Small and mid-sized metal shops need a floor-mounted six-axis industrial robot arm. It will weld, load machine tools, and carry parts between a machine door and a rack behind the arm. The shops run it two shifts a day, at 5 to 40 °C, in dust and oil mist. They pay for every repair, so one fitter must be able to change any motor on the spot and regrease the arm where it stands. After a holiday it must start without being taught its positions again.

The control cabinet exists. It joins the arm through two 36-pole plugs, one for power and one for signals. Air at 6 bar and an eight-core user line must reach the upper arm. If control fails, the three main axes must still be stopped mechanically.

The maker is a machine builder that machines bought-in castings. It has no large press and cannot heat-treat castings. It plans 1,000 arms a year at a making cost of about €9,000 each, without the cabinet.

| Target | Value |
|---|---|
| Payload | 6 kg |
| Reach, base axis to wrist centre | 1,373 mm |
| Load moment about forearm, wrist bend, tool axis | 11.8, 9.8, 5.9 N m |
| Speed: three main axes; forearm roll and bend; tool | 120; 300; 450°/s |
| Base turn | ±150° |
| Wrist reach behind base axis, base not turned | 400 mm |
| Repeatability | ±0.1 mm |
| Mass | 150 kg at most |
| Base on its plinth, with sockets | 350 × 450 mm at most |
| Supply | 200 V, 1.5 kW mean |
| Plinth | four M16 on a 260 mm square; two 12 mm dowels, 196 × 276 mm apart |
| Tool face | ISO 9409-1-40-4-M6 |
| Motor change | 1 hour, one fitter |

---

**What the load asks of the joints**

1. The bend moment sets the tool load: 9.8 / (6 × 9.81) puts 6 kg 167 mm beyond the wrist centre. The worst case is the arm stretched level. I budget 14 kg for the lower arm, 15 for the elbow, 7 for the forearm and 2 for the wrist. The shoulder then holds (14 × 0.29 + 15 × 0.57 + 7 × 0.99 + 2 × 1.25 + 6 × 1.38) × 9.81 ≈ 300 N m. The elbow holds (7 × 0.42 + 2 × 0.68 + 6 × 0.81) × 9.81 ≈ 90 N m.

2. The links share out the reach. The shoulder stands 150 mm ahead of the base axis and 425 mm up. The lower arm is 570 mm long. The forearm runs 640 mm, on a line 130 mm above the elbow axis. Stretched, that gives 150 + 570 + √(640² + 130²) = 1,373 mm.

**Folding back over the shoulder**

3. The rack behind the arm decides the lower arm's form.
   - A parallel linkage would move about 7.5 kg of elbow motor and reducer down to the shoulder and save 42 N m. It locks at its dead centres, though, so the elbow could not turn even 180°.
   - A forked lower arm would need a slot about 180 mm wide and 200 mm deep for the gear case to swing through.
   - A one-sided arm lets the forearm fold back with a nominal 2.8 mm between the gear case and the screw heads on the arm's cover. The case's side is as cast there, so its tolerance has to be agreed with the foundry. The elbow turns 270°. With the lower arm upright, the wrist reaches 640 − 150 = 490 mm behind the base axis.

4. The one-sided arm costs the shoulder bearings little. The forearm's line lies in the mid-plane, only 22 mm outside the nearer of the reducer's two main bearings.

5. The offset does twist the lower arm, by about 30 × 9.81 × 0.117 = 34 N m. The arm is therefore a box with 6.5 mm walls, closed under its cover except for a window and a hand hole. An open channel with these walls would have about a hundredth of the torsional stiffness. In bending, over 40 cm³ of section modulus is left at the window, so even the drive's 1,000 N m limit gives under 25 MPa nominal. Fatigue at the window's corners has still to be worked out.

**Iron below, aluminium above**

6. Base and turret are grey iron, because their mass adds nothing to the shoulder's load. The lower arm, elbow housing and forearm are A356, about 16 kg of castings. Iron with the same walls would add some 27 kg. That would bring the arm to 157 kg and the shoulder to about 430 N m, beyond its drive.

**Six drives from catalogue units**

7. Raising the stretched arm at 120°/s takes 300 × 2.09 / 0.8 ≈ 785 W, so the shoulder gets a 1 kW motor. In N m:

| Axis | Needs | Motor, total ratio | Rated at joint | Reducer rating |
|---|---|---|---|---|
| S, turret | acceleration only | 750 W, 130 | 245 | 490 |
| L, shoulder | 300 | 1 kW, 153 | 390 | 410 |
| U, elbow | 90 | 450 W, 141 | 155 | 167 |
| R, roll | 11.8 | 200 W, 83.3 | 19 | 25 |
| B, bend | 9.8 | 100 W, 80 | 19 | 22 |
| T, twist | 5.9 | 100 W, 50 | 11 | 16 |

   Stretched, the arm has about 39 kg m² about S, so the 740 N m peak gives 19 rad/s².

8. S, L and U use cycloidal reducers with their own main bearings. Nine M10 screws hold the shoulder's carrier. At 65 N m each clamps about 32 kN, and together they grip 9 × 32 × 0.15 × 46 ≈ 2,000 N m against the 1,000 N m peak.

9. Cables must pass through S and R. Hollow-shaft motors would do it, but the cost aim favours ordinary motors set beside the axis on spur pairs, 20 to 80 teeth and 39 to 65. Both pairs sit before their reducers. The roll pair's 0.08 mm of tooth play would move a tool 200 mm off the axis by 0.5 mm. Divided by 50, it moves it 0.01 mm.

10. The wrist motors lie across the forearm, 148.5 and 229.5 mm behind the wrist centre. Each drives a belt and a size 17 strain wave set. Moving them to the elbow would save only 7 N m there and would need nested shafts through the forearm. The twist drive turns its corner through mitre gears on the bend axis, so bending also turns the tool slightly. The controller corrects this.

11. A crossed roller bearing carries the tool flange. Ball bearings on two hubs carry the wrist in its fork, and a selected shim takes out their end play.

**Cables that only twist**

12. The harness crosses each main joint on its axis. It climbs a nylon-lined tube through S, then arches in a 22 mm sleeve onto L and U, with no sleeve bend under 70 mm radius. The wrist leads pass through the roll spindle and lie in a two-turn coil in the forearm. Air and the user line end at the elbow's rear cover.

13. A cell in the base keeps the encoders' turn counts. The cell is changed with the cabinet on, whose 5 V supply to the encoders then keeps them. The fitter is then within the arm's reach, so the drives must be locked off while the 5 V stays on; whether the cabinet allows this has to be checked.

**Stops**

14. Urethane-sleeved pins meet S, L and U 0.9° to 1.6° past their working ranges. The wrist axes are limited by the controller alone.

**Making 1,000 a year**

- Base, turret, lower arm, elbow housing, forearm: sand cast, with 1.5° general draft and 2.5 mm machining stock, then milled and painted. The hollow shapes need sand cores anyway, so patterns suit the cost aim better than large dies. The foundry supplies the three aluminium ones in T6.
- Wrist body, rear cover, side covers: gravity die cast A356, shaped so that metal cores withdraw. The wrist body also comes in T6. One side cover serves both sides.
- Centre gear and turret pinion: 16MnCr5, hobbed, case-hardened, bores ground.
- Roll pinion and spindle: 42CrMo4, hobbed, induction-hardened locally. The spindle's wall is only 2 mm at its journal, and hardening it all over would risk distortion.
- Wrist shafts, bend and twist hubs, roll flange, tool flange: turned C45.
- Wrist housing and seal cap: turned 6061. Bend cap: 6061 plate, laser cut and milled.
- Connector plate, stop block, motor plates: laser-cut S235, then drilled or milled. Cable tube: turned S235.
- Arm cover, bracket, stay, clamp plate, shim: laser-cut DC01, folded where needed. Flexspline washers: laser-cut C45.
- Shoulder and elbow caps: spun DC01, which needs no press. Band: rolled 5052 strip.
- Nylon tubes: sawn. Gaskets: die-cut nitrile. Battery board: etched FR4.
- Bought: motors with brakes and encoders, reducers, bearings, seals, belts, pulleys, mitre gears, stop pins, connectors, fasteners.

**Assembly and service**

1. Bolt the S reducer into the turret, lower both over the base's cable tube, and bolt up from below.
2. Fit the stops, the L drive and the S motor, then the lower arm.
3. Build the elbow with its U and roll drives and bolt it on.
4. Bolt on the forearm. Its eight M5 screws lie above and below it, where a long driver reaches them.
5. Slide the wrist into the fork, insert the hubs, then fit the bend drive, motors and belts.
6. Draw in the finished harness. The gland, the inlet bush and the grommets are split, so its plugs stay on. Fit the covers.
7. Grease, and set the zeros with a gauge that enters a reamed hole on each side of the joint.

Every motor comes off from outside with its joint still assembled. The brakes are in the motors, so whatever a motor holds up must be propped before it is removed. For L and U that takes a hoist and sling, or a prop from the floor, good for at least 300 and 90 N m; rigging it takes up part of the hour for a motor change. The arm can't be released until the cabinet's lock-off is checked. Each reducer has a grease inlet and an outlet.

**Check against the brief**

| Target | Verdict |
|---|---|
| Payload 6 kg | static torque met at full stretch; full duty to be tested |
| Reach | met, 1,373 mm |
| Wrist moments | torque met: 19, 19, 11 N m rated; roll bearing to be confirmed, see below |
| Speeds | geared for 140, 160, 170, 335, 335 and 500°/s; motors must run to about 4,700 rpm; to be tested |
| Base turn | met, ±170° |
| Reach behind | met, 490 mm |
| Repeatability | to be tested; there are no encoders on the outputs |
| Mass | met, 130 kg |
| Base size | met, about 304 × 391 mm |
| Supply | 200 V met; mean power to be tested |
| Plinth and tool face | met: four 18 mm holes on a 260 mm square, 12 mm dowel holes 196 × 276 mm apart; four M6 on a 40 mm circle, 50 mm pilot |
| Motor change in 1 hour | to be tested |
| Regreasing in place | ports at every reducer, some of them under covers; to be tested |
| Mechanical stops | fitted, not yet shown to hold: S brings about ½ × 39 × 2.44² ≈ 116 J, which its 8 mm sleeve alone takes up only at over 116 / 0.008 ≈ 14.5 kN on average. The peak force on the pins, studs and lugs of S, L and U, and on the screws and dowels of S's stop block, must be worked out, with the motors still driving, and any part it overloads made stronger before the test |
| Two-shift duty, 5 to 40 °C, dust and oil mist | to be tested |
| Restart without re-teaching | provided by the cell; to be tested |
| Air and user line | met, at the elbow, with 10 bar fittings and eight-pole sockets |
| Cabinet's two plugs | 36-pole sockets fitted for power and signals; type and pin order to be matched to the cabinet |
| €9,000 | not costed; sand patterns, ordinary motors and shared parts serve it |

Weak spots still open:
- The loose leads through S twist most, an estimated 420° a metre each way. Their maker must confirm this for two-shift duty, or their free length must grow.
- At T's peak, with 72% efficiency, the 6 mm belt pulls 33 / (50 × 0.72 × 0.0115) ≈ 80 N. If that exceeds its rating on 24 teeth, belt and pulleys must be wider.
- The roll unit's bearing carries about 65 N m of static tilt, so its rating must be confirmed with the supplier.
- The arm hangs from a single lifting eye. It is an M10 rated for 230 kg, so it bears the 130 kg, and it lies over the centre of mass in the modelled pose, the only one to lift the arm in. A second eye at the turret's back would lie below that centre: it could only steady the load and must never be hooked alone, so there is none. How steadily the arm hangs from the one eye has to be tested.

design.py (build123d, millimetres) builds the pieces and their assembly, and ends with product, the parts list, where each made piece names the folder of its shop programs. Its other words: bodies: what moves as one, the first standing still; joins: how the copies of a body hold; joints: a tree, each at 0 in the pose drawn; stops: copies that meet at the end of a range; couples: gears, screws, belts and cables; cables: drawn only; order: each copy with the way it comes from, and how far; show: about six seconds of the product at work; stands: false if it is held, hung or bolted down; mounted: what a wall, door or bench holds; yearly: how many are made in a year; spec: the ratings, loads, sizes and flows of such a product; drives: what moves each axis; tools: tool points with their payload. Part 1 of 5:

FILE: design.py
"""Six-axis industrial robot arm, 6 kg payload, 1373 mm reach. The axes are S, L, U, R, B and T, from the base out."""

import math
from bisect import bisect
from functools import cache, wraps
from itertools import accumulate
from types import SimpleNamespace

from build123d import *


# ---- Axes and pose
SHOULDER_X, SHOULDER_Z = -150, 425
ARM_LENGTH, ELBOW_RISE, FOREARM_LENGTH, FLANGE_Z = 570, 130, 640, 95
SWING, LEAN, TILT, BEND = 90, 16, 3, 90  # turret from the base's front, lower arm from upright, forearm from level, wrist downward
S_RANGE, L_RANGE, U_RANGE = (-170, 170), (-90, 155), (-80, 190)  # U from square to the lower arm; with L, the forearm points from -170 to 190 from level

# ---- Shop allowances and fits
STOCK, DRAFT, LEAD = 2.5, 1.5, 0.5  # machining stock on castings, their draft in degrees, lead-in chamfer
SLIP, PRESS = 0.04, 0.02  # a pilot is so much under its bore, and the seat of a pressed ring so much under the ring
FLOAT = 0.3  # end play that takes up the tolerances between two bearings
ORING_CORD, ORING_GAP = 2, 1.6  # all O-rings are squeezed by a fifth
ORING_LEAD, ORING_SLOPE = 1.2, 30  # a bore that an O-ring enters opens so far a side, at this angle
WASHER = {4: (4.3, 9, 0.8), 8: (8.4, 16, 1.6), 10: (10.5, 20, 2)}  # ISO 7089
CLIP_W, CLIP_T, CLIP_LEG = 12, 0.8, 1.8  # a P-clip's band, and both its legs
SMALL_CLIP, LARGE_CLIP = 9.5, 12.7  # 3/8 inch for the leads of U and of the wrist, 1/2 inch for those of S and L: each squeezes its bundle
CLIPS = {d: SimpleNamespace(r=d / 2 + 2.3, reach=reach, run=run, arc=arc)  # by size: the height of its middle, from there to the screw, the rubber's straight and its arc
         for d, reach, run, arc in ((SMALL_CLIP, 12.5, 5.1, 284), (LARGE_CLIP, 14, 6.1, 290))}
WELL_POST, WRIST_POST = 30, 22  # the spacers under the clips in the turret and in the rear cover
CASE_SLIP = 0.06  # a cycloidal reducer's h7 case in its milled H8 seat
DOWEL, DOWEL_OVER, DOWEL_ANGLE = (6, 16), 0.01, 60  # m6, half in each piece; one clocks each carrier, between two of its screws
DIAMOND_PLAY, DIAMOND_LAND, DIAMOND_FLANK = 0.02, 1, 30  # a dowel that only clocks has a diamond head: its play, the width of its two lands, half the angle of its flanks
GAUGE_D, GAUGE_DEPTH = 4, 8  # each joint has a reamed hole in both its links; at its zero a gauge enters both
PITCH = {3: 0.5, 4: 0.7, 5: 0.8, 6: 1, 8: 1.25, 10: 1.5, 12: 1, 16: 2, 32: 1.5}  # M12 and M32 are fine threads
CLEAR = {3: 3.4, 4: 4.5, 5: 5.5, 6: 6.6, 8: 9, 10: 11}
HEAD = {3: (5.5, 2.5), 4: (7, 3), 5: (8.5, 4), 6: (10, 5), 8: (13, 6), 10: (16, 8)}  # ISO 4762: head and key

# ---- Bought stop pins: urethane sleeve, its length, hardened core
OVERRUN = {"S": 0.9, "L": 0.9, "U": 1.6}  # degrees from each end of the range to the sleeve
STOP_PINS = {"long": SimpleNamespace(d=40, length=40, core=24), "short": SimpleNamespace(d=36, length=26, core=22)}
STOP_COLLAR, STOP_STUD = (32, 3), (16, 18)

# ---- The sleeved harness, on the far side
HARNESS_D, HARNESS_BEND = 22, 70  # no bend is under three diameters
HARNESS_Y, ARCH_Y = 124, 270  # its run inside the lower arm, and the crowns of its arches over shoulder and elbow
GROMMET, GROMMET_BORE, SLIT = 40, 24, 0.4  # it swivels in a grommet on each axis; these, the gland and the inlet bush are split, and close round it
SADDLE = SimpleNamespace(length=48, width=16, t=1.2, liner=1.2, rise=10.5, screws=[(-18.5, 0), (18.5, 0)])  # a bought clamp, which squeezes the sleeve by 0.5

# ---- Base
FOOT, FOOT_H, ANCHORS, ANCHOR_D = 300, 18, 260, 18  # four M16 anchors
BASE_DOWELS, BASE_DOWEL_D = [(-98, -138), (98, 138)], 12  # H7
BASE_R, BASE_H, BASE_WALL = 151, 145, 9
DECK_UNDER, DECK_SEAT, DECK_TOP = 60, 76, 80
BOX_W, BOX_H, BOX_Y, WINDOW_W, WINDOW_Z = 170, 104, -213, 140, (12, 92)
PEDESTAL_W, PEDESTAL_Z, STOP_Y = 78, BASE_H, -189
STOP_BLOCK, STOP_SINK, STOP_HOLES, STOP_DOWELS = (68, 32, 20), 8.5, [(-24, 0), (24, 0)], [(-13, 10), (13, -10)]
DRAIN_R, DRAIN_Z, DRAIN_D = 37, 67, 6  # old grease leaves the turret's reducer through its carrier, and along a rib of the deck
PLATE_SIZE, PLATE_Z, PLATE_T, SHEET = (160, 96), 52, 4, 2
PLATE_SCREWS = [(x, z) for x in (-75, 75) for z in (-38, 0, 38)]
MAIN_SOCKETS, SOCKET_CUT, SOCKET_SCREWS = [(20, -2), (53, -2)], (20, 52), [(0, -32), (0, 32)]
DRAWER_AT, DRAWER_CUT, DRAWER_SCREWS, USER_AT, AIR_AT = (-42, 18), (38, 22), [(-23.5, 0), (23.5, 0)], (-57, -24), (-4, 20)
BOARD_AT, BOARD_SIZE, BOARD_HOLES, STANDOFF = (-20, -17), (46, 40, 1.6), [(x, y) for x in (-19, 19) for y in (-16, 16)], 15
BASE_EARTH, TIE_Y, TIE_BORE, TIE_REACH, TIE_R = (34, 0), -115, 34, 31, 23.7  # earth screw and harness tie under the deck
BOARD_CORNER, BOARD_PLUGS = 2, 12  # the cell's and the encoders' plugs stand either side of its middle

# ---- Bought servos: flange square, its thickness, pilot, bolt circle, screw, shaft and its length, lengths of stator, brake and encoder
SERVO_S = SimpleNamespace(side=100, flange=10, pilot=80, pcd=115, screw=6, shaft=14, out=38, shoulder=12, stator=100, brake=40, encoder=30)
SERVO_L = SimpleNamespace(side=120, flange=12, pilot=110, pcd=145, screw=8, shaft=19, out=40, shoulder=8, stator=82, brake=38, encoder=30)
SERVO_U = SimpleNamespace(side=80, flange=8, pilot=70, pcd=90, screw=6, shaft=14, out=30, shoulder=5, stator=56, brake=26, encoder=22)
SERVO_R = SimpleNamespace(side=60, flange=6, pilot=50, pcd=70, screw=4, shaft=14, out=30, shoulder=4, stator=54, brake=24, encoder=20)
SERVO_W = SimpleNamespace(side=60, flange=6, pilot=50, pcd=70, screw=4, shaft=8, out=22, shoulder=4, stator=42, brake=20, encoder=20)

# ---- Bought cycloidal reducers, from the carrier's face: body, flange, their bolt circles (diameter, count, screw), the O-ring under the carrier
CYCLO_S = SimpleNamespace(body=190, flange=232, lower=42, upper=64, length=74, carrier=140, case_bolts=(212, 12, 8), out_bolts=(110, 9, 10), seal=84, bore=44, ratio=32.5)
CYCLO_L = SimpleNamespace(body=160, flange=190, lower=22, upper=44, length=70, carrier=124, case_bolts=(175, 16, 8), out_bolts=(92, 9, 10), seal=50, bore=37, ratio=153)
CYCLO_U = SimpleNamespace(body=124, flange=145, lower=24, upper=42, length=64, carrier=96, case_bolts=(135, 16, 6), out_bolts=(68, 9, 8), seal=50, bore=29, ratio=141)
CARRIER_Y, PILOT_DEPTH = 84, 4  # both carriers meet the lower arm in one plane

# ---- Turret drive
S_MODULE, S_PINION_TEETH, S_WHEEL_TEETH = 1.5, 20, 80
S_MOTOR_AT, S_MOTOR_Z, WELL_Z = (-21, -72), 198, 196  # 75 from the axis
S_WHEEL_Z, S_WHEEL_W, S_WHEEL_BORE, S_WHEEL_BOLTS = 160, 10, 48, (64, 6, 5)
S_PINION_W, S_WEB, END_WASHER, S_BACKLASH = 12, 5, 3, 0.05
S_BEARING, S_BEARING_Z = (50, 65, 7), 172  # 6810, on the centre gear's hub in the turret's floor
TUBE_D, TUBE_BORE, LINER_BORE, TUBE_TOP = 40, 36, 32, 186
TUBE_SEAL, BUSH_Z, BUSH_D, BUSH_FLANGE = (40, 52, 7), 187, 42, 2  # the bush turns with the turret, held in by the seal
LINER_Z = (DECK_UNDER - 7, TUBE_TOP)
KEYS = {14: (5, 16, 3), 19: (6, 22, 3.5)}  # DIN 6885 A by shaft: width, length, depth in the shaft

# ---- Turret. Rows: z, x from and to, y from and to, fullness far and near, parting
TURRET_ROWS = [(170, -157, 157, -157, 157, 2, 0), (205, -161, 151, -154, 142, 2.1, 0), (250, -176, 126, -150, 102, (2.3, 2.5), 0), (305, -202, 85, -146, 57, (2.6, 3), 0),
               (355, -225, 46, -112, 38, 3, 0), (425, -238, -9, -58, 33, 3.2, 0), (465, -226, -44, -44, 31, 3.2, 0), (500, -200, -96, -34, 28, 3, 0)]
TURRET_WALL, NEAR_WALL_Z, CHAMBER_Z = 7.5, 305, 182
SKIRT_R, SKIRT_Z, BAND_T = 162, (150, 179), 3
FEED_RIB = (34, 158)  # a rib under the floor, on the far side, feeds the reducer's seat ring as it freezes: width, underside
LEDGE_R, LEDGE_Z, WALL_SLOT = 159, 214, (52, 9)  # the step over the band, and the slanted slot in the near wall
S_LUG_R, S_LUG_T, S_LUG_Z = 198, 20, (181, 212)  # meets the stop pin on the base
L_STOP_R, L_STOP_ANGLE, L_STOP_Y = 116, 20, 46  # two stop pins in the far wall, so far past the ends of L
L_STOP_SEAT = STOP_PINS["short"].d + 6  # their spot faces
TURRET_CLIP = (-110, -62)  # holds the leads of the S and L motors
BAND_Z, BAND_SCREWS = (151, 177), (8, 52, 128, 232, 308, 352)  # degrees round the skirt
DRUM_R, HOOD_Y, HOOD_R, L_MOTOR_Y = 98, -52, 85, -10
EYE = (SHOULDER_X, 529)  # the one M10 lifting eye (x, z) bears the 130 kg; it lies over the centre of mass with the arm as posed, the only pose to lift it in
GLAND_AT, GLAND_Y, GLAND_SEAT = (0, 250), 112, 54  # harness outlet in the far wall, and its spot face

# ---- Lower arm. Rows: z, x from and to, y from and to, fullness, parting
ARM_PARTING, ARM_WALL, ARM_HUB_Y, ARM_COVER_Y = 114, 6.5, 100, 79
ARM_ROWS = [(z, -half, half, 83, far, n, ARM_PARTING) for z, half, far, n in
            [(-95, 95, 154, 5), (10, 94, 154, 5), (55, 82, 154, 5), (105, 63, 152, 5), (160, 53, 151, 5), (250, 48, 150, 5), (360, 47, 150, 5), (460, 51, 151, 5), (520, 65, 153, 5), (562, 77, 154, 5), (648, 78, 154, 5)]]
CAP_Y, CAP_DEPTH, CAP_FLOOR_R, CAP_BEND = 157, 34, 28, 5  # each hub's cap is a cup, in which the harness turns onto the axis
SHOULDER_CAP = SimpleNamespace(z=0, d=144, opening=118, bolts=(132, 6, 4))
ELBOW_CAP = SimpleNamespace(z=ARM_LENGTH, d=116, opening=90, bolts=(104, 6, 4))
ARM_COVER_W, ARM_COVER_Z = 82, (134, 476)
ARM_RECESS, ARM_WINDOW, HAND_HOLE = (56, 6), (54, 240, 302), (440, 42)  # the wall under the cover is closed but for a window (width, from, to) and a hand hole (z, diameter)
ARM_SADDLE_Z = 282  # the harness is clamped to the far wall, through the window
L_LUG_W, L_LUG_Z, L_LUG_Y = 40, (97, 128), 49  # meets the turret's stop pins
GUARD_R, GUARD_Y = (76.5, 82.5), 47  # a skirt keeps fingers and leads off the elbow reducer's flange and screws
ARM_COVER_SCREWS = [(x, z) for x in (-34.5, 34.5) for z in (156, 378)] + [(-34.5, 462), (34.5, 462)]
ARM_SLOTS, ARM_PORT = [(0, 190), (0, 340)], (17, 254)
ARM_MID_SCREW, PENNY_WASHER = (-18, 256), (5.3, 20, 1.2)  # holds the cover's middle down on an ear of the window
ARM_BLANK, BLANK_D = (15, 422), 20  # a blanked hole in the cover
ARM_SUMP, ARM_PLUG_Y = 92, ARM_HUB_Y + STOCK  # the grease outlet in each hub: its pocket's floor and its plug's seat
ARM_EARTH = (-8, 20)  # inside the shoulder hub
ARM_STUD_Z, ARM_STUD_X = 278, 53  # fixing point for the user's hoses

# ---- Elbow housing. Rows: x, z from and to, far and near side, fullness, parting
DISC_R, U_MOTOR_Y, BARREL_R, COLLAR_R = 84, -30, 52, 55
NOSE_X, COLLAR_X, CASE_X = -188, -150, -16
GEAR_CASE_ROWS = [(-140, 90, 170, -40, 40, 2, 0), (-108, 84, 177, -46, 58, 2.2, 0), (-78, 85, 180, -46, 83, (3, 2.6), 0), (-50, 86, 183, -45, 92, (4, 3), 0), (-20, 86, 184, -43, 95, (5, 3), 0)]
GEAR_CASE_WALL = 10
WEB = [(-158, 82), (-101, 16), (-96, -16), (-62, -50), (-12, 30), (-12, 120), (-158, 120)]
U_STOP_R, U_STOP_Y = 112, 73  # one stop pin on the web's far side meets either flank of the lower arm
WEB_RIB, WEB_RIB_Y = [(-139, 94), (-71, 24), (-63, 32), (-131, 102)], -29.5  # from the barrel to the disc, on the near face
CASE_Y, CASE_Z, CASE_FLANGE = (-105, 71), (86, 184), 10  # 6 clear of the lower arm's cover
REAR_COVER_Y, REAR_COVER_STEP, REAR_COVER_END, REAR_COVER_WALL, REAR_COVER_FLANGE = -94, 63, 93, 4, 7.5
REAR_SCREWS = [(-99.5, 98), (-99.5, 148), (65.5, 91.5), (65.5, 178.5)]
USER_PORTS, PORT_Y, PORT_PAD = [(2, 164), (30, 164)], -93.5, (56, 125, 176)  # air outlet and user socket (x, z), on a raised pad (its end, from, to)
INLET_AT, INLET_D, INLET_BUSH = (53.5, 108), 24, (28, 8)  # the harness enters the rear cover through the gear case's flange (y, z)
STAY_X, STAY_Y, STAY_SADDLE_Y = -136, 57, 145  # the stay stands on the barrel's far side, in the sector that the lower arm never reaches
STAY_FOOT, STAY_T, STAY_BEND, STAY_SCREWS = 30, 3, 3, [(20, -10), (20, 10)]
BRACKET_L, BRACKET_Y, BRACKET_TAB_Y, BRACKET_H, BRACKET_BEND = 92, (-20, 38), 14, (66, 76), 2  # the harness bracket: shelf, its sides, the tab's near side, heights of foot and tab
BRACKET_Z = ELBOW_RISE - CLIPS[SMALL_CLIP].r - WRIST_POST - SHEET
BRACKET_SCREWS, ELBOW_ROW_AT, WRIST_CLIP_X = [(-9, 156), (9, 156)], (31, 139), 28
RIM_CLIP_ANGLE, RIM_CLIP_Y, RIM_BOSS = 25, 3, 18  # a clip for the U motor's leads, forward from straight down; its hole ends blind in a boss so deep
WEB_CLIP_AT, WEB_CLIP_ANGLE = (-94, 22), 20  # and another on the web's far side
TOP_PADS, TOP_PAD_Z = (-146, -122, -77), 191  # M8 fixing points for the user's equipment

# ---- Roll drive: the spur pair lies before the reducer, which divides its play by 50
R_MODULE, R_PINION_TEETH, R_WHEEL_TEETH, R_BACKLASH = 1, 39, 65, 0.04
R_OFFSET = R_MODULE * (R_PINION_TEETH + R_WHEEL_TEETH) / 2
R_SEAT_X, R_TEETH_X, R_BEARING_X, R_HUB_D = -171, (-44, -38), -33, 25
R_PINION_X = CASE_X - SERVO_R.out - 1  # its end stands proud of the shaft's, so that the washer clamps it
R_BEARING, R_SEAL = (25, 37, 7), (25, 40, 7)  # 6805 and a lip seal behind it
R_FLANGE_X, R_PILOT, R_PILOT_L = -198, 76, 6
R_SCREW_R, R_SCREW_ANGLES = 49, (-24, -8, 8, 24)  # four screws over the forearm and four under it, where a 10 mm driver passes straight along it, past the straightened wrist
GUIDE_D, GUIDE_BORE, GUIDE_X, GUIDE_LIP = 19, 15, (-202, -8), 17.5  # a nylon tube keeps the wrist's leads off the spindle

# ---- Bought hollow strain wave unit, size 20, from its flange's seat; its output has a crossed roller bearing
HOLLOW = SimpleNamespace(flange=95, flange_t=8, case_bolts=(84, 12, 3), body=74, depth=25.5, top=15, out=62, out_z=19, out_bolts=(46, 8, 4),
                         bore=21, shaft=26, collar=34, end=-36, socket=25, socket_l=9, port_z=-9, port_off=20)
HOLLOW_SET_Z = HOLLOW.end + HOLLOW.socket_l / 2

# ---- Bought strain wave set, size 17: circular spline, cup, output boss
WAVE_D, WAVE_W, WAVE_CUP, WAVE_BOSS, WAVE_BORE, WAVE_BOSS_T, WAVE_HUB = 60, 6.5, 21.4, 27.2, 11, 3.6, 11.1
WAVE_BOLTS, BOSS_BOLTS, WAVE_WASHER = (54, 12, 3), (19, 6, 5), 1.5  # six M5 of class 12.9 at 8 N m grip 57 N m on greased faces
WAVE_PITCH_D, WAVE_HUB_D, WAVE_SET_Z, WAVE_GAP = 43.18, 18.8, 8.8, 0.15  # the plug stands a gap inside each face of the spline
R_RATIO, B_RATIO, T_RATIO = 50, 80, 50
SHAFT_FLAT = 0.5  # under each set screw

# ---- Forearm, from the wrist centre. Rows: x, y from and to, z from and to, fullness, parting
FOREARM_ROWS = [(70, -40, 40, -36, 36, 2, 0), (130, -43, 43, -40, 40, 2, 0), (220, -43, 43, -42, 42, 2, 0), (285, -43, 43, -43, 43, 2, 0), (436, -43, 43, -43, 43, 2, 0)]
FOREARM_END, FOREARM_FLANGE = FOREARM_LENGTH + R_FLANGE_X, 10
CHEEK_R, CHEEK_IN, CHEEK_OUT, FORK_X, COVER_X = 38, 41, 50, 100, 282
COVER_H, COVER_WALL, COVER_SEAT, COVER_STOCK = 33, 3, 17.5, 1.5
GASKET, COVER_GAP = 1, WASHER[4][2]  # a washer in each of the gasket's eyes stops its squeeze at a fifth
COVER_SCREWS = [(x, z) for x in (40, 90, 286) for z in (-30, 30)]
BELT_PITCH, PULLEY_TEETH, BELT_W, PULLEY_Y, PULLEY_HUB = 3, 24, 6, 58.5, 5.5  # HTD 3M; at the wrist the hubs look outward, to make room for the seals
B_BELT_TEETH, T_BELT_TEETH = 123, 177
B_MOTOR_X, T_MOTOR_X = [(n - PULLEY_TEETH) * BELT_PITCH / 2 for n in (B_BELT_TEETH, T_BELT_TEETH)]
BELT_SLACK, BELT_TAKE_UP = 5.5, 1.5  # a motor slides so far toward the wrist, where its belt needs 4.8 to pass the flanges, and so far back
MOTOR_PLATE, MOTOR_PLATE_END, MOTOR_SLOTS = (102, 60, 5), 44, [(x, z) for x in (-42, 42) for z in (-15, 15)]
MOTOR_PLATE_SCREWS = [(x - (BELT_SLACK - BELT_TAKE_UP) / 2, z) for x, z in MOTOR_SLOTS]
MOTOR_WINDOW = (-SERVO_W.side / 2 - BELT_SLACK - STOCK, SERVO_W.side / 2 + BELT_TAKE_UP + STOCK, SERVO_W.side / 2 + STOCK)  # from, to, half its height
ROW_X, ROW_WINDOW = 224, (202, 290, 18)  # the wrist motors are plugged in under the far cover; the window's from, to and half its height
FOREARM_CLIP_AT, FOREARM_POST = (275, -11), (14, 9)  # the wrist's leads are clamped to a cast post behind that window (x, z)
COIL_X, COIL_R, COIL_TURNS = 430, 28, 2  # from here to that clip they lie in a loose coil
BEND_CAP_T, BEND_CAP_SCREWS, T_HUB_BOLTS = 13.5, [(40, -16), (40, 16), (56, -16), (56, 16)], (45, 4, 4)
BEND_CAP_PLATE, SPLINE_SCREW_SEAT, CAP_SCREW_SEAT = 15, 7, 9
B_SEAL, T_SEAL = (8, 14, 4), (10, 24, 7)  # lip seals on the two input shafts keep the grease from the belts
T_HUB_Y, T_BOSS_D = CHEEK_OUT + 6, 32
SPLINE_PROUD, B_INLET = 2, (-20, 0)  # the circular spline stands so far out of the cheek, and centres the bend cap

# ---- Bought rows of keyed connectors: length, the leads' depth under their ears and the ears' thickness; ways, width and screws by their number
ROW = SimpleNamespace(length=28, drop=11.5, ear=3, pitch=8)
ROWS = {count: SimpleNamespace(ways=[ROW.pitch * (k - (count - 1) / 2) for k in range(count)], width=ROW.pitch * count + 1, screws=[(0, -half), (0, half)]) for count, half in ((4, 24.5), (6, 29.5))}

# ---- Wrist: z runs along axis T toward the flange
WRIST_R, WRIST_HALF, NOSE_R, NOSE_Z, WRIST_STOCK = 37.5, 39.5, 39, 43, 1.5
HUB_Y, HUB_SEAT_Y, T_HUB_D = 27, 34, 35  # the two bearings of axis B
SHIM = 0.5  # under the twist hub, picked from 0.3 to 0.7 to take the end play out of these bearings
B_SPLINE_Y = CHEEK_OUT + SPLINE_PROUD - WAVE_W
B_WALL_Y = B_SPLINE_Y - WAVE_CUP - WAVE_WASHER
B_GAUGE_R, T_GAUGE_Z, T_VENT_Z, T_PASSAGE = 32, 66, 57, (0, -15)  # grease passes from the mitre gears on to the twist reducer
T_SPLINE_Z, T_BEARING_Z, T_CAP_Z, T_BOLTS = 44.6, (69, 79), (80.5, 86), 71
CAP_NIP = 0.15  # the seal cap lands so much sooner on the split ring of the flange's bearing than on the housing
T_SHAFT_Z, MITRE_TEETH, MITRE_BACK = (20, 32), 18, 18
TOOL_PILOT, TOOL_RECESS, TOOL_PCD = 50, 25, 40  # ISO 9409-1-40-4-M6


# ---- Frames of the links, and the planes that features stand on

def plane(x, y, z, normal, along=None):
    """A face whose z points out of the metal. Across y its own axes are x and +-z; across x they are y and +-z."""
    return Plane((x, y, z), along or ((0, 1, 0) if normal[0] else (1, 0, 0)), normal)


UP, DOWN, NEAR, FAR, FRONT, REAR = (0, 0, 1), (0, 0, -1), (0, -1, 0), (0, 1, 0), (-1, 0, 0), (1, 0, 0)
FLIP = Rot(180, 0, 0)
ARM = Pos(SHOULDER_X, 0, SHOULDER_Z) * Rot(0, -LEAN, 0)
ELBOW = ARM * Pos(0, 0, ARM_LENGTH) * Rot(0, LEAN + TILT, 0)
FOREARM = ELBOW * Pos(-FOREARM_LENGTH, 0, ELBOW_RISE)
WRIST = FOREARM * Rot(0, -90 - BEND, 0)
UPRIGHT = Plane((0, 0, 0), UP, FAR)  # for bodies lofted along z and parted across y


def ring(bolts, start=0):
    """The spots of a bolt circle (diameter, count, ...)."""
    return [(bolts[0] / 2 * math.cos(a), bolts[0] / 2 * math.sin(a)) for a in (math.radians(start + 360 * k / bolts[1]) for k in range(bolts[1]))]


def polar(r, degrees):
    return r * math.cos(math.radians(degrees)), r * math.sin(math.radians(degrees))


def corners(servo):
    return ring((servo.pcd, 4), 45)


def dowel_spot(reducer):
    return polar(reducer.out_bolts[0] / 2, DOWEL_ANGLE)


CENTRE = [(0, 0)]
ANCHOR_HOLES = [(x * ANCHORS / 2, y * ANCHORS / 2) for x in (-1, 1) for y in (-1, 1)]
S_SEAT_Z = DECK_SEAT + CYCLO_S.upper
L_SEAT_Y, U_SEAT_Y = CARRIER_Y - CYCLO_L.upper, CARRIER_Y - CYCLO_U.upper
BOX_FACE = plane(0, BOX_Y, PLATE_Z, NEAR)
L_SEAT, L_MOTOR = plane(SHOULDER_X, L_SEAT_Y, SHOULDER_Z, FAR), plane(SHOULDER_X, L_MOTOR_Y, SHOULDER_Z, NEAR)
S_SEAT, S_MOTOR = plane(0, 0, S_SEAT_Z, DOWN), plane(*S_MOTOR_AT, S_MOTOR_Z, UP)
U_SEAT, U_MOTOR = plane(0, U_SEAT_Y, 0, FAR), plane(0, U_MOTOR_Y, 0, NEAR)
ARM_FACE = plane(0, ARM_COVER_Y, 0, NEAR)
CASE_FACE = plane(CASE_X, 0, 0, REAR)
R_AXIS, R_PINION = plane(0, 0, ELBOW_RISE, REAR), plane(0, -R_OFFSET, ELBOW_RISE, REAR)
B_SIDE, T_SIDE = plane(0, CHEEK_OUT, 0, FAR), plane(0, -CHEEK_OUT, 0, NEAR)
L_INLET, U_INLET = (0, 70), (0, 52)  # grease goes in beside the motor, and leaves through the carrier at a plug in the lower arm's hub
S_PORTS = [(48, -40), (-77, -44)]  # inlet, and a vent for the first filling
S_DRAIN = plane(1 - BASE_R, 0, DRAIN_Z, FRONT)
R_PORTS = [plane(-64, -91, ELBOW_RISE, NEAR), plane(-100, BARREL_R + 1, ELBOW_RISE, FAR)]  # in and out for the spur pair, and for the reducer
HOLLOW_PORTS = [plane(R_SEAT_X - HOLLOW.port_z, way[1] * (COLLAR_R - 1), ELBOW_RISE - way[1] * HOLLOW.port_off, way) for way in (FAR, NEAR)]
T_INLET, T_VENT, B_VENT = plane(0, 0, 5 - WRIST_R, DOWN), plane(NOSE_R - 0.5, 0, T_VENT_Z, REAR), plane(0, B_WALL_Y, 0.5 - WRIST_R, DOWN)
L_STOPS = [plane(SHOULDER_X - s, L_STOP_Y, SHOULDER_Z + c, FAR) for c, s in (polar(L_STOP_R, L_RANGE[0] - L_STOP_ANGLE), polar(L_STOP_R, L_RANGE[1] + L_STOP_ANGLE))]
U_STOP = Plane(Rot(0, 180 - sum(U_RANGE) / 2, 0) * plane(0, U_STOP_Y, -U_STOP_R, FAR).location)
SLOT_FACE = plane(77, -106, 273, (7, -6, 4), (4, 0, -7))  # square to the turret's wall
TIE_FACE = plane(-TIE_REACH, TIE_Y, DECK_UNDER + 3, DOWN)
TAPER = math.tan(math.radians(DRAFT))
RIM_FACE = Plane(Rot(0, RIM_CLIP_ANGLE, 0) * plane(0, RIM_CLIP_Y, RIM_CLIP_Y * TAPER - DISC_R, (0, TAPER, -1)).location)
WEB_FACE = Plane(Pos(WEB_CLIP_AT[0], U_SEAT_Y, WEB_CLIP_AT[1]) * Rot(0, -WEB_CLIP_ANGLE, 0) * plane(0, 0, 0, FAR, FRONT).location)
STAY_SEAT, INLET = plane(STAY_X, STAY_Y, INLET_AT[1] + HARNESS_D / 2, FAR, UP), plane(CASE_X, *INLET_AT, REAR)
SADDLE_PAD, COVER_SIDE = plane(0, HARNESS_Y + HARNESS_D / 2, ARM_SADDLE_Z, NEAR), plane(0, PORT_Y, 0, NEAR)
POST_FACE = plane(FOREARM_CLIP_AT[0], CHEEK_OUT - ROW.drop - CLIPS[SMALL_CLIP].r, FOREARM_CLIP_AT[1], FAR, UP)
FOREARM_SCREWS = [polar(R_SCREW_R, side + angle) for side in (90, 270) for angle in R_SCREW_ANGLES]
BAND_FACES = [plane(SKIRT_R * math.cos(a), SKIRT_R * math.sin(a), sum(BAND_Z) / 2, (math.cos(a), math.sin(a), 0), UP) for a in map(math.radians, BAND_SCREWS)]


# ---- Lofted bodies

def section(x, y0, y1, z0, z1, n, mid, slope):
    """The outline across X at x: y0 to y1 wide at height mid, z0 to z1 high. n: 2 an ellipse, 6 nearly square. Both halves lean in from mid by slope."""
    y, half, edges = (y0 + y1) / 2, (y1 - y0) / 2, []
    for high, power in zip((z1 - mid, z0 - mid), n):
        lean = min(slope * abs(high), 0.6 * half)
        turns = [k * math.pi / 400 for k in range(401)]
        rise = [abs(math.sin(t)) ** (2 / power) if 0 < k < 400 else 0 for k, t in enumerate(turns)]
        fine = [Vector(x, y + (half - lean * r) * math.copysign(abs(math.cos(t)) ** (2 / power), math.cos(t)), mid + high * r) for t, r in zip(turns, rise)]
        run = [0, *accumulate((b - a).length for a, b in zip(fine, fine[1:]))]
        spots = [(bisect(run, s := run[-1] * k / 16) - 1, s) for k in range(1, 16)]
        points = [fine[0], *(fine[i] + (fine[i + 1] - fine[i]) * ((s - run[i]) / (run[i + 1] - run[i])) for i, s in spots), fine[-1]]
        ways = [Vector(0, -lean, way * high).normalized() * (run[-1] / 16) for way in (1, -1)]
        edges.append(Edge.make_spline(points, ways, parameters=list(range(17)), scale=False))
    return Wire(edges)


def barrel_end(row, depth):
    """Rows that close a body round a joint whose axis is z."""
    x, y0, y1, z0, z1, n, mid = row
    y = (y0 + y1) / 2
    return [(x + depth * (1 - math.sqrt(1 - f * f)), y + (y0 - y) * f, y + (y1 - y) * f, *(mid + (z - mid) * (1 - 1.3 * (1 - f) ** 4) for z in (z0, z1)), n, mid)
            for f in (0.12, 0.2, 0.3, 0.4, 0.5, 0.6, 0.7, 0.8, 0.87, 0.93, 0.97, 0.99, 1)]


def even(rows):
    """Rows at even steps, on curves that pass through the given ones and never overshoot them."""
    flat = [(*r[:5], *(r[5] if isinstance(r[5], tuple) else (r[5], r[5])), r[6]) for r in rows]
    steps = [math.hypot(b[0] - a[0], max(abs(v - u) for u, v in zip(a[1:5], b[1:5]))) for a, b in zip(flat, flat[1:])]
    rates = [[(v - u) / h for u, v in zip(a, b)] for a, b, h in zip(flat, flat[1:], steps)]
    slopes = [rates[0], *([2 * p * q / (p + q) if p * q > 0 else 0 for p, q in zip(a, b)] for a, b in zip(rates, rates[1:])), rates[-1]]
    out, count = [], min(max(round(sum(steps) / 18), 12), 44)
    for i in range(count):
        s, k = i * sum(steps) / (count - 1), 0
        while k < len(steps) - 1 and s > steps[k]:
            s, k = s - steps[k], k + 1
        t, h = s / steps[k], steps[k]
        r = [(1 + 2 * t) * (1 - t) ** 2 * a + t * (1 - t) ** 2 * h * p + t * t * (3 - 2 * t) * b + t * t * (t - 1) * h * q for a, b, p, q in zip(flat[k], flat[k + 1], slopes[k], slopes[k + 1])]
        out.append((*r[:5], (r[5], r[6]), r[7]))
    return out


def body(rows, at=Plane.XY, wall=0.0, ends=None):
    """A smooth solid along X through rows (x, y0, y1, z0, z1, n, mid), drafted from mid. wall: the room inside it. ends: the radii of barrels that close it."""
    if wall:
        near = [(rows[max(k - 1, 0)], rows[min(k + 1, len(rows) - 1)]) for k in range(len(rows))]
        rows = [(r[0], *(r[i] + wall * math.hypot(1, (b[i] - a[i]) / (b[0] - a[0])) * (1 if i % 2 else -1) for i in range(1, 5)), *r[5:]) for r, (a, b) in zip(rows, near)]
    if ends:
        first, last = (rows[0][0] + wall, *rows[0][1:]), (rows[-1][0] - wall, *rows[-1][1:])
        rows = barrel_end(first, ends[0] - wall) + rows[1:-1] + barrel_end(last, wall - ends[1])[::-1]
    rows = even(rows)
    near = [(rows[max(k - 1, 0)], rows[min(k + 1, len(rows) - 1)]) for k in range(len(rows))]
    steep = [min(math.hypot(1, max(abs(b[1] - a[1]), abs(b[2] - a[2])) / (b[0] - a[0])), 4) for a, b in near]
    return Solid.make_loft([at * section(*r, TAPER * s) for r, s in zip(rows, steep)])


# ---- Outlines, and the solids that they give

def outline(points, on=Plane.XY):
    """A closed sketch through points (u, v), or (u, v, corner radius)."""
    with BuildSketch() as shape:
        with BuildLine():
            Polyline(*[p[:2] for p in points], close=True)
        make_face()
        for u, v, radius in [p for p in points if len(p) == 3]:
            fillet(shape.vertices().sort_by_distance((u, v, 0))[0], radius)
    return on * shape.face()


def oblong(u0, u1, v0, v1, radius):
    return [(u0, v0, radius), (u1, v0, radius), (u1, v1, radius), (u0, v1, radius)]


def spun(points, about=Plane.XY):
    """The outline (radius, height) revolved about the plane's z."""
    return Solid.revolve(outline(points, Plane.XZ), 360, Axis.Z).moved(about.location)


def slab(points, on, up, down=0, edge=0, draft=DRAFT):
    """The outline drawn up and down from the parting plane, with draft; edge rounds its far rims."""
    with BuildPart() as block:
        for way, height in ((1, up), (-1, down)):
            if height:
                extrude(outline(points), height, dir=(0, 0, way), taper=draft)
        if edge:
            levels = block.edges().group_by(Axis.Z)
            fillet((levels[-1] if up else []) + (levels[0] if down else []), edge)
    return block.solid().moved(on.location)


def stepped(outside, inside=(), edge=LEAD):
    """The outline of a turned piece from its steps (diameter, from, to) along z, outside and inside, with a chamfer on every outer corner."""
    bore_line = [(d / 2, z) for d, a, b in inside for z in (a, b)][::-1] or [(0, outside[-1][2]), (0, outside[0][1])]
    points, out = [Vector(d / 2, z) for d, a, b in outside for z in (a, b)] + [Vector(p) for p in bore_line], []
    for a, p, b in zip(points[-1:] + points, points, points[1:] + points[:1]):
        size = min(edge, (p - a).length / 2.5, (b - p).length / 2.5)
        broken = p.X > 0 and (p - a).cross(b - p).Z > 0 and size > 0.15
        out += [p + (q - p).normalized() * round(size, 1) for q in (a, b)] if broken else [p]
    return [(round(p.X, 3), round(p.Y, 3)) for p in out]


def gear_outline(module, teeth, backlash):
    """Involute teeth of 20 degrees, the first on +x."""
    pitch = module * teeth / 2
    base, root, tip = pitch * math.cos(math.radians(20)), pitch - 1.25 * module, pitch + module + 0.05
    involute = lambda r: math.tan(math.acos(base / r)) - math.acos(base / r)
    half = lambda r: (math.pi * module / 2 - backlash) / (2 * pitch) + involute(pitch) - involute(max(r, base))
    radii = [root + (tip - root) * k / 5 for k in range(6)]
    edges = []
    for k in range(teeth):
        at = lambda r, side, k=k: Vector(r, 0).rotate(Axis.Z, math.degrees(2 * math.pi * k / teeth + side * half(r)))
        edges += [Edge.make_spline([at(r, -1) for r in radii]), Edge.make_three_point_arc(at(tip, -1), at(tip, 0), at(tip, 1)),
                  Edge.make_spline([at(r, 1) for r in radii[::-1]]), Edge.make_line(at(root, 1), at(root, -1, k + 1))]
    return Face(Wire(edges))


# ---- Machined features. Each is cut from the part being built, and noted in the piece's list of features, from which its programs are written.

_noted = []


def piece(make):
    """Builds a piece once, and keeps the features that were cut into it as .features."""
    @cache
    @wraps(make)
    def built(*sizes):
        start = len(_noted)
        part = make(*sizes)
        part.features = _noted[start:]
        del _noted[start:]
        return part
    return built


def cut(kind, on, spots, profile, **sizes):
    _noted.append(SimpleNamespace(kind=kind, on=on, spots=spots, **sizes))
    tool = spun(profile)
    add([tool.moved(on.location * Pos(*spot)) for spot in spots], mode=Mode.SUBTRACT, clean=False)


def point(d):
    """The height of a 140 degree drill point."""
    return d / 2 / math.tan(math.radians(70))


def turned(outside, inside=(), edge=LEAD):
    """The body of a turned piece, about z."""
    points = stepped(outside, inside, edge)
    _noted.append(SimpleNamespace(kind="turn", outside=outside, inside=inside, edge=edge, points=points))
    add(spun(points))


def blank(sketch, thickness):
    """The body of a piece that is cut from sheet or plate."""
    _noted.append(SimpleNamespace(kind="sheet", face=sketch.face(), thickness=thickness))
    extrude(sketch, thickness, dir=UP)


def teeth(module, count, low, high, backlash):
    _noted.append(SimpleNamespace(kind="hob", module=module, teeth=count, low=low, high=high, backlash=backlash))
    gaps = Face(Wire.make_circle(module * (count + 4) / 2), [gear_outline(module, count, backlash).outer_wire()])
    add(Solid.extrude(gaps, (0, 0, high - low)).moved(Pos(0, 0, low)), mode=Mode.SUBTRACT)


def shaft_flat(d, z):
    """A flat for a set screw, toward +x."""
    flatten(plane(d / 2 - SHAFT_FLAT, 0, z, REAR), -5, 5, -2, 2, 1)


def keyway(shaft, low, high):
    """A hub's keyway, toward +x."""
    width, _, sunk = KEYS[shaft]
    reach = shaft / 2 + width - sunk + 0.3
    _noted.append(SimpleNamespace(kind="keyway", width=width, reach=reach, low=low, high=high))
    add(Solid.make_box(reach, width, high - low).moved(Pos(0, -width / 2, low)), mode=Mode.SUBTRACT)


def facing(on, d, high=STOCK + 2, spots=CENTRE, around=0):
    """A round face, cleared to this height above it. around: a boss that stays in its middle."""
    cut("face", on, spots, [(around / 2, 0), (d / 2, 0), (d / 2, high), (around / 2, high)], d=d, high=high, around=around)


def flatten(on, u0, u1, v0, v1, high=STOCK + 4, hemmed=False):
    """A flat face that runs out on all sides. hemmed: it is the rim of a recess, and higher metal stands beyond its ends."""
    _noted.append(SimpleNamespace(kind="flat", on=on, box=(u0, u1, v0, v1), high=high, hemmed=hemmed))
    add(Solid.make_box(u1 - u0, v1 - v0, high).moved(on.location * Pos(u0, v0)), mode=Mode.SUBTRACT, clean=False)


def back_facing(on, d, high, around=0):
    """A face that looks away from the spindle, cut by a disc cutter through its bore, or from outside round a neck."""
    cut("back", on, CENTRE, [(around / 2, 0), (d / 2, 0), (d / 2, high), (around / 2, high)], d=d, high=high, around=around)


def bore(on, d, depth, fit=True, lead=LEAD, spots=CENTRE, slope=45):
    """A flat-bottomed bore; a fit is H7, and has a lead-in, at slope to its axis."""
    lead *= fit
    cone = [(d / 2, -lead / math.tan(math.radians(slope)))] if lead else []
    cut("bore", on, spots, [(0, -depth), (d / 2, -depth), *cone, (d / 2 + lead, 0), (0, 0)], d=d, depth=depth, fit=fit, lead=lead, slope=slope)


def case_seat(on, reducer, depth):
    """The bore for a reducer's case, whose O-ring is stretched into its groove and enters by a cone."""
    bore(on, reducer.body, depth, lead=ORING_LEAD, slope=ORING_SLOPE)


def carrier_seat(on, reducer):
    """A carrier's pilot, its dowel's hole, and the recess for an O-ring that keeps the grease inside its bolt circle."""
    bore(on, reducer.carrier, PILOT_DEPTH)
    bore(on.offset(-PILOT_DEPTH), reducer.seal + 2 * ORING_CORD, ORING_GAP, fit=False)
    drill(on.offset(-PILOT_DEPTH), [dowel_spot(reducer)], DOWEL[0], DOWEL[1] / 2, reamed=True)


def groove(on, d, width):
    """A circlip groove in a bore, below the plane."""
    cut("groove", on, CENTRE, [(0, -width), (d / 2, -width), (d / 2, 0), (0, 0)], d=d, width=width)


def drill(on, spots, d, depth, above=0, reamed=False):
    """Holes that are full size to this depth, from metal that stands so far above the plane."""
    cut("ream" if reamed else "drill", on, spots, [(0, -depth - point(d)), (d / 2, -depth), (d / 2, above), (0, above)], d=d, depth=depth, above=above)


def slots(on, spots, travel, width, depth):
    """Slots along the plane's x."""
    _noted.append(SimpleNamespace(kind="slot", on=on, spots=spots, travel=travel, width=width, depth=depth))
    with BuildSketch(on) as shape:
        with Locations(*spots):
            SlotCenterToCenter(travel, width)
    extrude(shape.sketch, -depth, mode=Mode.SUBTRACT)


def counterbore(on, spots, d, depth, above=0):
    cut("sink", on, spots, [(0, -depth), (d / 2, -depth), (d / 2, above), (0, above)], d=d, depth=depth, above=above)


def gauge_hole(on, depth=GAUGE_DEPTH):
    drill(on, CENTRE, GAUGE_D, depth, above=1, reamed=True)


def tap(on, spots, d, depth, above=0, pitch=None, drilled=None):
    """Tapped holes, at the major diameter, drilled two pitches deeper or as deep as given."""
    pitch = pitch or PITCH[d]
    core, drilled = round((d - pitch) * 20) / 20, drilled or depth + 2 * pitch
    cut("tap", on, spots, [(0, -drilled - point(core)), (core / 2, -drilled), (core / 2, -depth), (d / 2, -depth), (d / 2, above), (0, above)],
        d=d, depth=depth, above=above, pitch=pitch, core=core, drilled=drilled)


def threads(part):
    """The tapped holes of a bought unit."""
    return [{"male": False, "d": f.d, "pitch": f.pitch, "from": list(f.on.from_local_coords((*s, 0))), "to": list(f.on.from_local_coords((*s, -f.depth)))}
            for f in part.features if f.kind == "tap" for s in f.spots]


# ---- Castings. Each *_cast() gives the outer body with its machining stock, and the room that the cores leave in it.

@cache
def base_cast():
    floor, inner = Plane.XY.offset(-STOCK), BASE_R - BASE_WALL
    rib = slab(oblong(-inner - 4, -64, -10, 10, 4), Plane.XY.offset(DRAIN_Z), 11, 9, edge=3)  # for the drain
    with BuildPart() as outer:
        add(slab(oblong(-FOOT / 2, FOOT / 2, -FOOT / 2, FOOT / 2, 20), floor, 40))
        add(spun([(0, -STOCK), (FOOT, -STOCK), (FOOT, FOOT_H), (BASE_R + 1, FOOT_H, 10), (BASE_R - 3, 36), (0, 36)]), mode=Mode.INTERSECT)
        add(spun([(0, -STOCK), (BASE_R + 1, -STOCK), (BASE_R - 3, BASE_H + STOCK), (0, BASE_H + STOCK)]))
        add(slab(oblong(-BOX_W / 2, BOX_W / 2, BOX_Y - 5, -100, 9), floor, BOX_H + STOCK, edge=4))
        pedestal = [(BOX_Y + 3, BOX_H - 5), (STOP_Y - STOP_BLOCK[1] / 2 - 2, BASE_H + STOCK), (-125, BASE_H + STOCK), (-125, BOX_H - 5)]
        add(slab(pedestal, Plane.YZ, PEDESTAL_W / 2 + 2, PEDESTAL_W / 2 + 2, draft=0) & slab(oblong(-PEDESTAL_W / 2, PEDESTAL_W / 2, BOX_Y, -110, 8), Plane.XY.offset(BOX_H - 6), 55, draft=3))
        # the reducer's well
        add(spun([(0, DECK_TOP + STOCK), (79, DECK_TOP + STOCK), (82, DECK_SEAT - 2, 3), (inner - 5, DECK_SEAT - 2, 8), (inner - 2.5, BASE_H + 5), (0, BASE_H + 5)]), mode=Mode.SUBTRACT)
        add(rib)
    with BuildPart() as room:
        add(slab(oblong(-WINDOW_W / 2, WINDOW_W / 2, *WINDOW_Z, 8), Plane.XZ.offset(-BOX_Y + 10), 0, 100, draft=1))
        add(spun([(0, DECK_UNDER - 8), (BASE_R + 1, DECK_UNDER - 8), (BASE_R, BOX_H), (0, BOX_H)]), mode=Mode.SUBTRACT)
        add(slab(oblong(-27, 27, STOP_Y - 8, -BASE_R - 2, 8), Plane.XY.offset(WINDOW_Z[1] - 6), 34, edge=6, draft=3))
        add(spun([(0, -20), (inner + 1, -20), (inner - 2, DECK_UNDER + 3, 8), (71, DECK_UNDER + 3, 3), (68, DECK_UNDER - STOCK), (0, DECK_UNDER - STOCK)]))
        add(slab(oblong(-WINDOW_W / 2, WINDOW_W / 2, BOX_Y + 12, -90, 8), Plane.XY.offset(-20), DECK_UNDER + 20, edge=5))
        add(rib, mode=Mode.SUBTRACT)
    return outer.part, room.part


@piece
def make_base():
    outer, room = base_cast()
    floor, under, deck, pedestal = plane(0, 0, 0, DOWN), plane(0, 0, DECK_UNDER, DOWN), plane(0, 0, DECK_TOP, UP), plane(0, STOP_Y, PEDESTAL_Z, UP)
    with BuildPart() as base:
        add(outer)
        add(room, mode=Mode.SUBTRACT)
        flatten(floor, -BASE_R - 3, BASE_R + 3, -BASE_R - 3, -BOX_Y + 8)
        facing(under, 144, STOCK + 0.3)
        bore(under, TUBE_D, DECK_TOP - DECK_UNDER + 3)
        tap(under, [BASE_EARTH], 5, 9.5)
        tap(TIE_FACE, CENTRE, 6, 13)
        drill(floor, [(x, -y) for x, y in BASE_DOWELS], BASE_DOWEL_D, FOOT_H + 4, reamed=True)
        facing(deck, 164)
        carrier_seat(deck, CYCLO_S)
        drill(deck.offset(-PILOT_DEPTH - ORING_GAP), [(-DRAIN_R, 0)], DRAIN_D, DECK_SEAT - ORING_GAP - DRAIN_Z)
        tap(S_DRAIN, CENTRE, 10, 10, above=0.5, pitch=1, drilled=BASE_R - DRAIN_R + DRAIN_D / 2)
        gauge_hole(plane(BASE_R - 3, 0, BASE_H - 12, REAR), BASE_WALL + 1)
        drill(deck.offset(-PILOT_DEPTH), ring(CYCLO_S.out_bolts), CLEAR[10], DECK_SEAT - DECK_UNDER + 1)
        drill(floor, ANCHOR_HOLES, ANCHOR_D, FOOT_H + 1)
        flatten(plane(0, 0, BASE_H, UP), -BASE_R, BASE_R, BOX_Y, BASE_R, STOCK + 0.2)
        tap(pedestal, STOP_HOLES, 8, 17)
        drill(pedestal, STOP_DOWELS, DOWEL[0], DOWEL[1] / 2, reamed=True)
        flatten(BOX_FACE, -BOX_W / 2 - 1, BOX_W / 2 + 1, -PLATE_Z - 1, BOX_H - PLATE_Z + 1)
        tap(BOX_FACE, PLATE_SCREWS, 4, 9)
    return base.part

@cache
def turret_cast():
    across = Plane.XZ
    shoulder = plane(SHOULDER_X, 0, SHOULDER_Z, FAR)
    eye_boss = spun([(0, -38), (10, -38), (17, -26), (14, 2), (0, STOCK + 1)], plane(EYE[0], 0, EYE[1], UP))
    half, (low, high) = S_LUG_T / 2, S_LUG_Z
    flank = [(-S_LUG_R - 2, half), (22 - S_LUG_R, half, 12), (-LEDGE_R + 4, 2 * half), (-LEDGE_R + 7, 2 * half)]
    lug = slab(flank + [(x, -y, *r) for x, y, *r in flank[::-1]], Plane.XY.offset(low - 2), 50, draft=0)
    with BuildPart() as outer:
        add(body(TURRET_ROWS, UPRIGHT))
        add(spun([(0, S_SEAT_Z - 8), (SKIRT_R - 15, S_SEAT_Z - 4), (SKIRT_R - 13, SKIRT_Z[0] - 2), (SKIRT_R, SKIRT_Z[0]), (SKIRT_R, SKIRT_Z[1], 2),
                  (LEDGE_R + 0.5, SKIRT_Z[1] + 3, 2), (LEDGE_R, LEDGE_Z, 5), (110, LEDGE_Z + 7), (0, LEDGE_Z + 7)]))
        add(spun([(0, HOOD_Y), (DRUM_R - 1.5, HOOD_Y, 7), (DRUM_R, 0), (DRUM_R - 1.2, L_SEAT_Y + STOCK), (0, L_SEAT_Y + STOCK)], shoulder))
        add(eye_boss)
        add(lug & slab([(-S_LUG_R, low, 3), (-140, low - 1), (-140, high + 14), (-S_LUG_R, high, 3)], across, 25, 25, draft=2))
        add([spun([(0, -36), (22, -36), (20.5, STOCK), (0, STOCK)], stop) for stop in L_STOPS])
        add(spun([(0, 50), (27, 50), (25, GLAND_Y + STOCK), (0, GLAND_Y + STOCK)], plane(GLAND_AT[0], 0, GLAND_AT[1], FAR)))
        add(spun([(0, 15), (CYCLO_L.body / 2 - 4, 15, 3), (CYCLO_L.body / 2 - STOCK, L_SEAT_Y + 5), (0, L_SEAT_Y + 5)], shoulder), mode=Mode.SUBTRACT)
        add(spun([(0, 7), (CYCLO_L.body / 2 - 20, 7, 3), (CYCLO_L.body / 2 - 17, 16), (0, 16)], shoulder), mode=Mode.SUBTRACT)
    with BuildPart() as well:
        add(body(TURRET_ROWS[:-1], UPRIGHT, TURRET_WALL))
        add(spun([(0, WELL_Z - 5), (LEDGE_R - TURRET_WALL - 1, WELL_Z - 5), (LEDGE_R - TURRET_WALL - 1, LEDGE_Z - TURRET_WALL, 4), (110, LEDGE_Z - 1), (0, LEDGE_Z - 1)]))
        add(spun([(0, 160), (200, 160), (200, WELL_Z), (0, WELL_Z)]), mode=Mode.SUBTRACT)
        add([spun([(0, -30), (L_STOP_SEAT / 2 + 3, -30, 4), (L_STOP_SEAT / 2 + TURRET_WALL + 2, 12), (0, 12)], stop) for stop in L_STOPS], mode=Mode.SUBTRACT)  # metal behind the stop pins' seats
        for at, r in [((0, 0), SERVO_S.pilot / 2 + 2), *((corner, 9) for corner in corners(SERVO_S))]:  # the motor's pads
            add(spun([(0, -4), (r + 1.5, -4), (r, STOCK), (0, STOCK)], S_MOTOR).moved(Pos(*at)), mode=Mode.SUBTRACT)
        add(spun([(0, L_MOTOR_Y - STOCK), (DRUM_R - 4, L_MOTOR_Y - STOCK), (DRUM_R - 4, 60), (0, 60)], shoulder), mode=Mode.SUBTRACT)
        add(slab(oblong(-260, -110, 385, 520, 3), across, 110, draft=0), mode=Mode.SUBTRACT)  # the hood
        add(slab([(-70, 520), (-110, 496), (52, 298), (110, 298)], across, 20, 3), mode=Mode.SUBTRACT)  # the lip along the sloping back
        add(spun([(0, GLAND_Y - 18), (21, GLAND_Y - 18, 3), (GLAND_SEAT / 2 + TURRET_WALL, GLAND_Y - 3, 6), (GLAND_SEAT / 2 + TURRET_WALL + 1, GLAND_Y + 20), (0, GLAND_Y + 20)],
                 plane(GLAND_AT[0], 0, GLAND_AT[1], FAR)), mode=Mode.SUBTRACT)  # metal round the gland's thread and behind its seat
    with BuildSketch(across.offset(-L_MOTOR_Y + STOCK)) as opening:
        with BuildLine():
            hood = CenterArc((SHOULDER_X, SHOULDER_Z), HOOD_R, 50, 155)
            FilletPolyline(hood @ 1, (-183, NEAR_WALL_Z), (130, NEAR_WALL_Z), (-40, 530), hood @ 0, radius=22)
        make_face()
    with BuildSketch(SLOT_FACE) as slot:
        SlotOverall(*WALL_SLOT)
    with BuildPart() as mouth:
        extrude(opening.sketch, 170, dir=NEAR)
        extrude(slot.sketch, 14, both=True)
        extrude(outline(oblong(-240, -150, NEAR_WALL_Z, 400, 3), across.offset(72)), 100, dir=NEAR)  # blunts the front wall's edge
    seat, boss = CYCLO_S.body / 2, S_BEARING_Z - STOCK
    under = spun([(0, 120), (SKIRT_R - 9, 120), (SKIRT_R - 12, CHAMBER_Z - 2, 10), (123, CHAMBER_Z - 2, 8), (119, S_SEAT_Z - STOCK), (seat - STOCK, S_SEAT_Z - STOCK),
                  (seat - STOCK, S_SEAT_Z + 11), (seat + 1.5, S_SEAT_Z + 16), (seat + 1.5, CHAMBER_Z, 3), (44, CHAMBER_Z, 3), (42, boss), (S_BEARING[1] / 2 - STOCK, boss),
                  (S_BEARING[1] / 2 - STOCK, S_BEARING_Z + S_BEARING[2] - STOCK), (0, S_BEARING_Z + S_BEARING[2] - STOCK)])  # gear chamber, its bearing's boss, and skirt
    rib = slab(oblong(-FEED_RIB[0] / 2, FEED_RIB[0] / 2, FEED_RIB[1], WELL_Z, 6), across.offset(-seat - 15), 0, SKIRT_R - seat - 15, draft=0)
    return outer.part, well.part + mouth.part + (under - rib)


@piece
def make_turret():
    outer, room = turret_cast()
    boss, relief, bush = [plane(0, 0, z, DOWN) for z in (S_BEARING_Z, S_BEARING_Z + S_BEARING[2] + FLOAT, BUSH_Z + BUSH_FLANGE)]
    outlet = plane(GLAND_AT[0], GLAND_Y, GLAND_AT[1], FAR)
    with BuildPart() as turret:
        add(outer)
        add(room, mode=Mode.SUBTRACT)
        facing(S_SEAT, 244, STOCK + 0.5)
        case_seat(S_SEAT, CYCLO_S, 15)
        tap(S_SEAT, ring(CYCLO_S.case_bolts, 15), 8, 17)
        facing(boss, 88, STOCK + 0.3)
        bore(boss, S_BEARING[1] - PRESS, S_BEARING[2])
        bore(boss.offset(-S_BEARING[2]), S_BEARING[1] - 4, FLOAT, fit=False)
        bore(relief, TUBE_SEAL[1], bush.origin.Z - relief.origin.Z)
        bore(bush, BUSH_D + 0.4, 13, fit=False)
        facing(S_MOTOR, SERVO_S.pilot + 7, STOCK + 0.3)
        counterbore(S_MOTOR.offset(STOCK + 0.5), corners(SERVO_S), 25, STOCK + 0.5)
        bore(S_MOTOR, SERVO_S.pilot, 4)
        bore(S_MOTOR.offset(-4), 36, 17, fit=False)
        tap(S_MOTOR, corners(SERVO_S), 6, 9.5)
        tap(plane(0, 0, WELL_Z, UP), S_PORTS, 6, 16)
        tap(plane(0, 0, WELL_Z, UP), [TURRET_CLIP], 5, 11)
        gauge_hole(plane(0, LEDGE_R, (CHAMBER_Z + WELL_Z) / 2, FAR))
        gauge_hole(plane(SHOULDER_X - DRUM_R + 1, L_SEAT_Y - 10, SHOULDER_Z, FRONT))
        for stop in L_STOPS:
            facing(stop, L_STOP_SEAT, 14)
            tap(stop, CENTRE, STOP_STUD[0], STOP_STUD[1] + 3)
        facing(L_SEAT, 2 * DRUM_R + 2, 9)
        case_seat(L_SEAT, CYCLO_L, 28)
        tap(L_SEAT, ring(CYCLO_L.case_bolts, 11.25), 8, 17)
        facing(outlet, GLAND_SEAT, 16)
        bore(outlet, 30.5, 62, fit=False)
        tap(outlet, CENTRE, 32, 14)
        facing(L_MOTOR, 2 * HOOD_R - 4, STOCK + 0.5)
        bore(L_MOTOR, SERVO_L.pilot, 19)
        tap(L_MOTOR, corners(SERVO_L), 8, 15)
        tap(L_MOTOR, [L_INLET], 6, 10, drilled=26)
        counterbore(plane(EYE[0], 0, EYE[1] + 4.5, UP), CENTRE, 30, 4.5)
        tap(plane(EYE[0], 0, EYE[1], UP), CENTRE, 10, 20)
        for face in BAND_FACES:
            tap(face, CENTRE, 4, 13, above=0.5)
    return turret.part
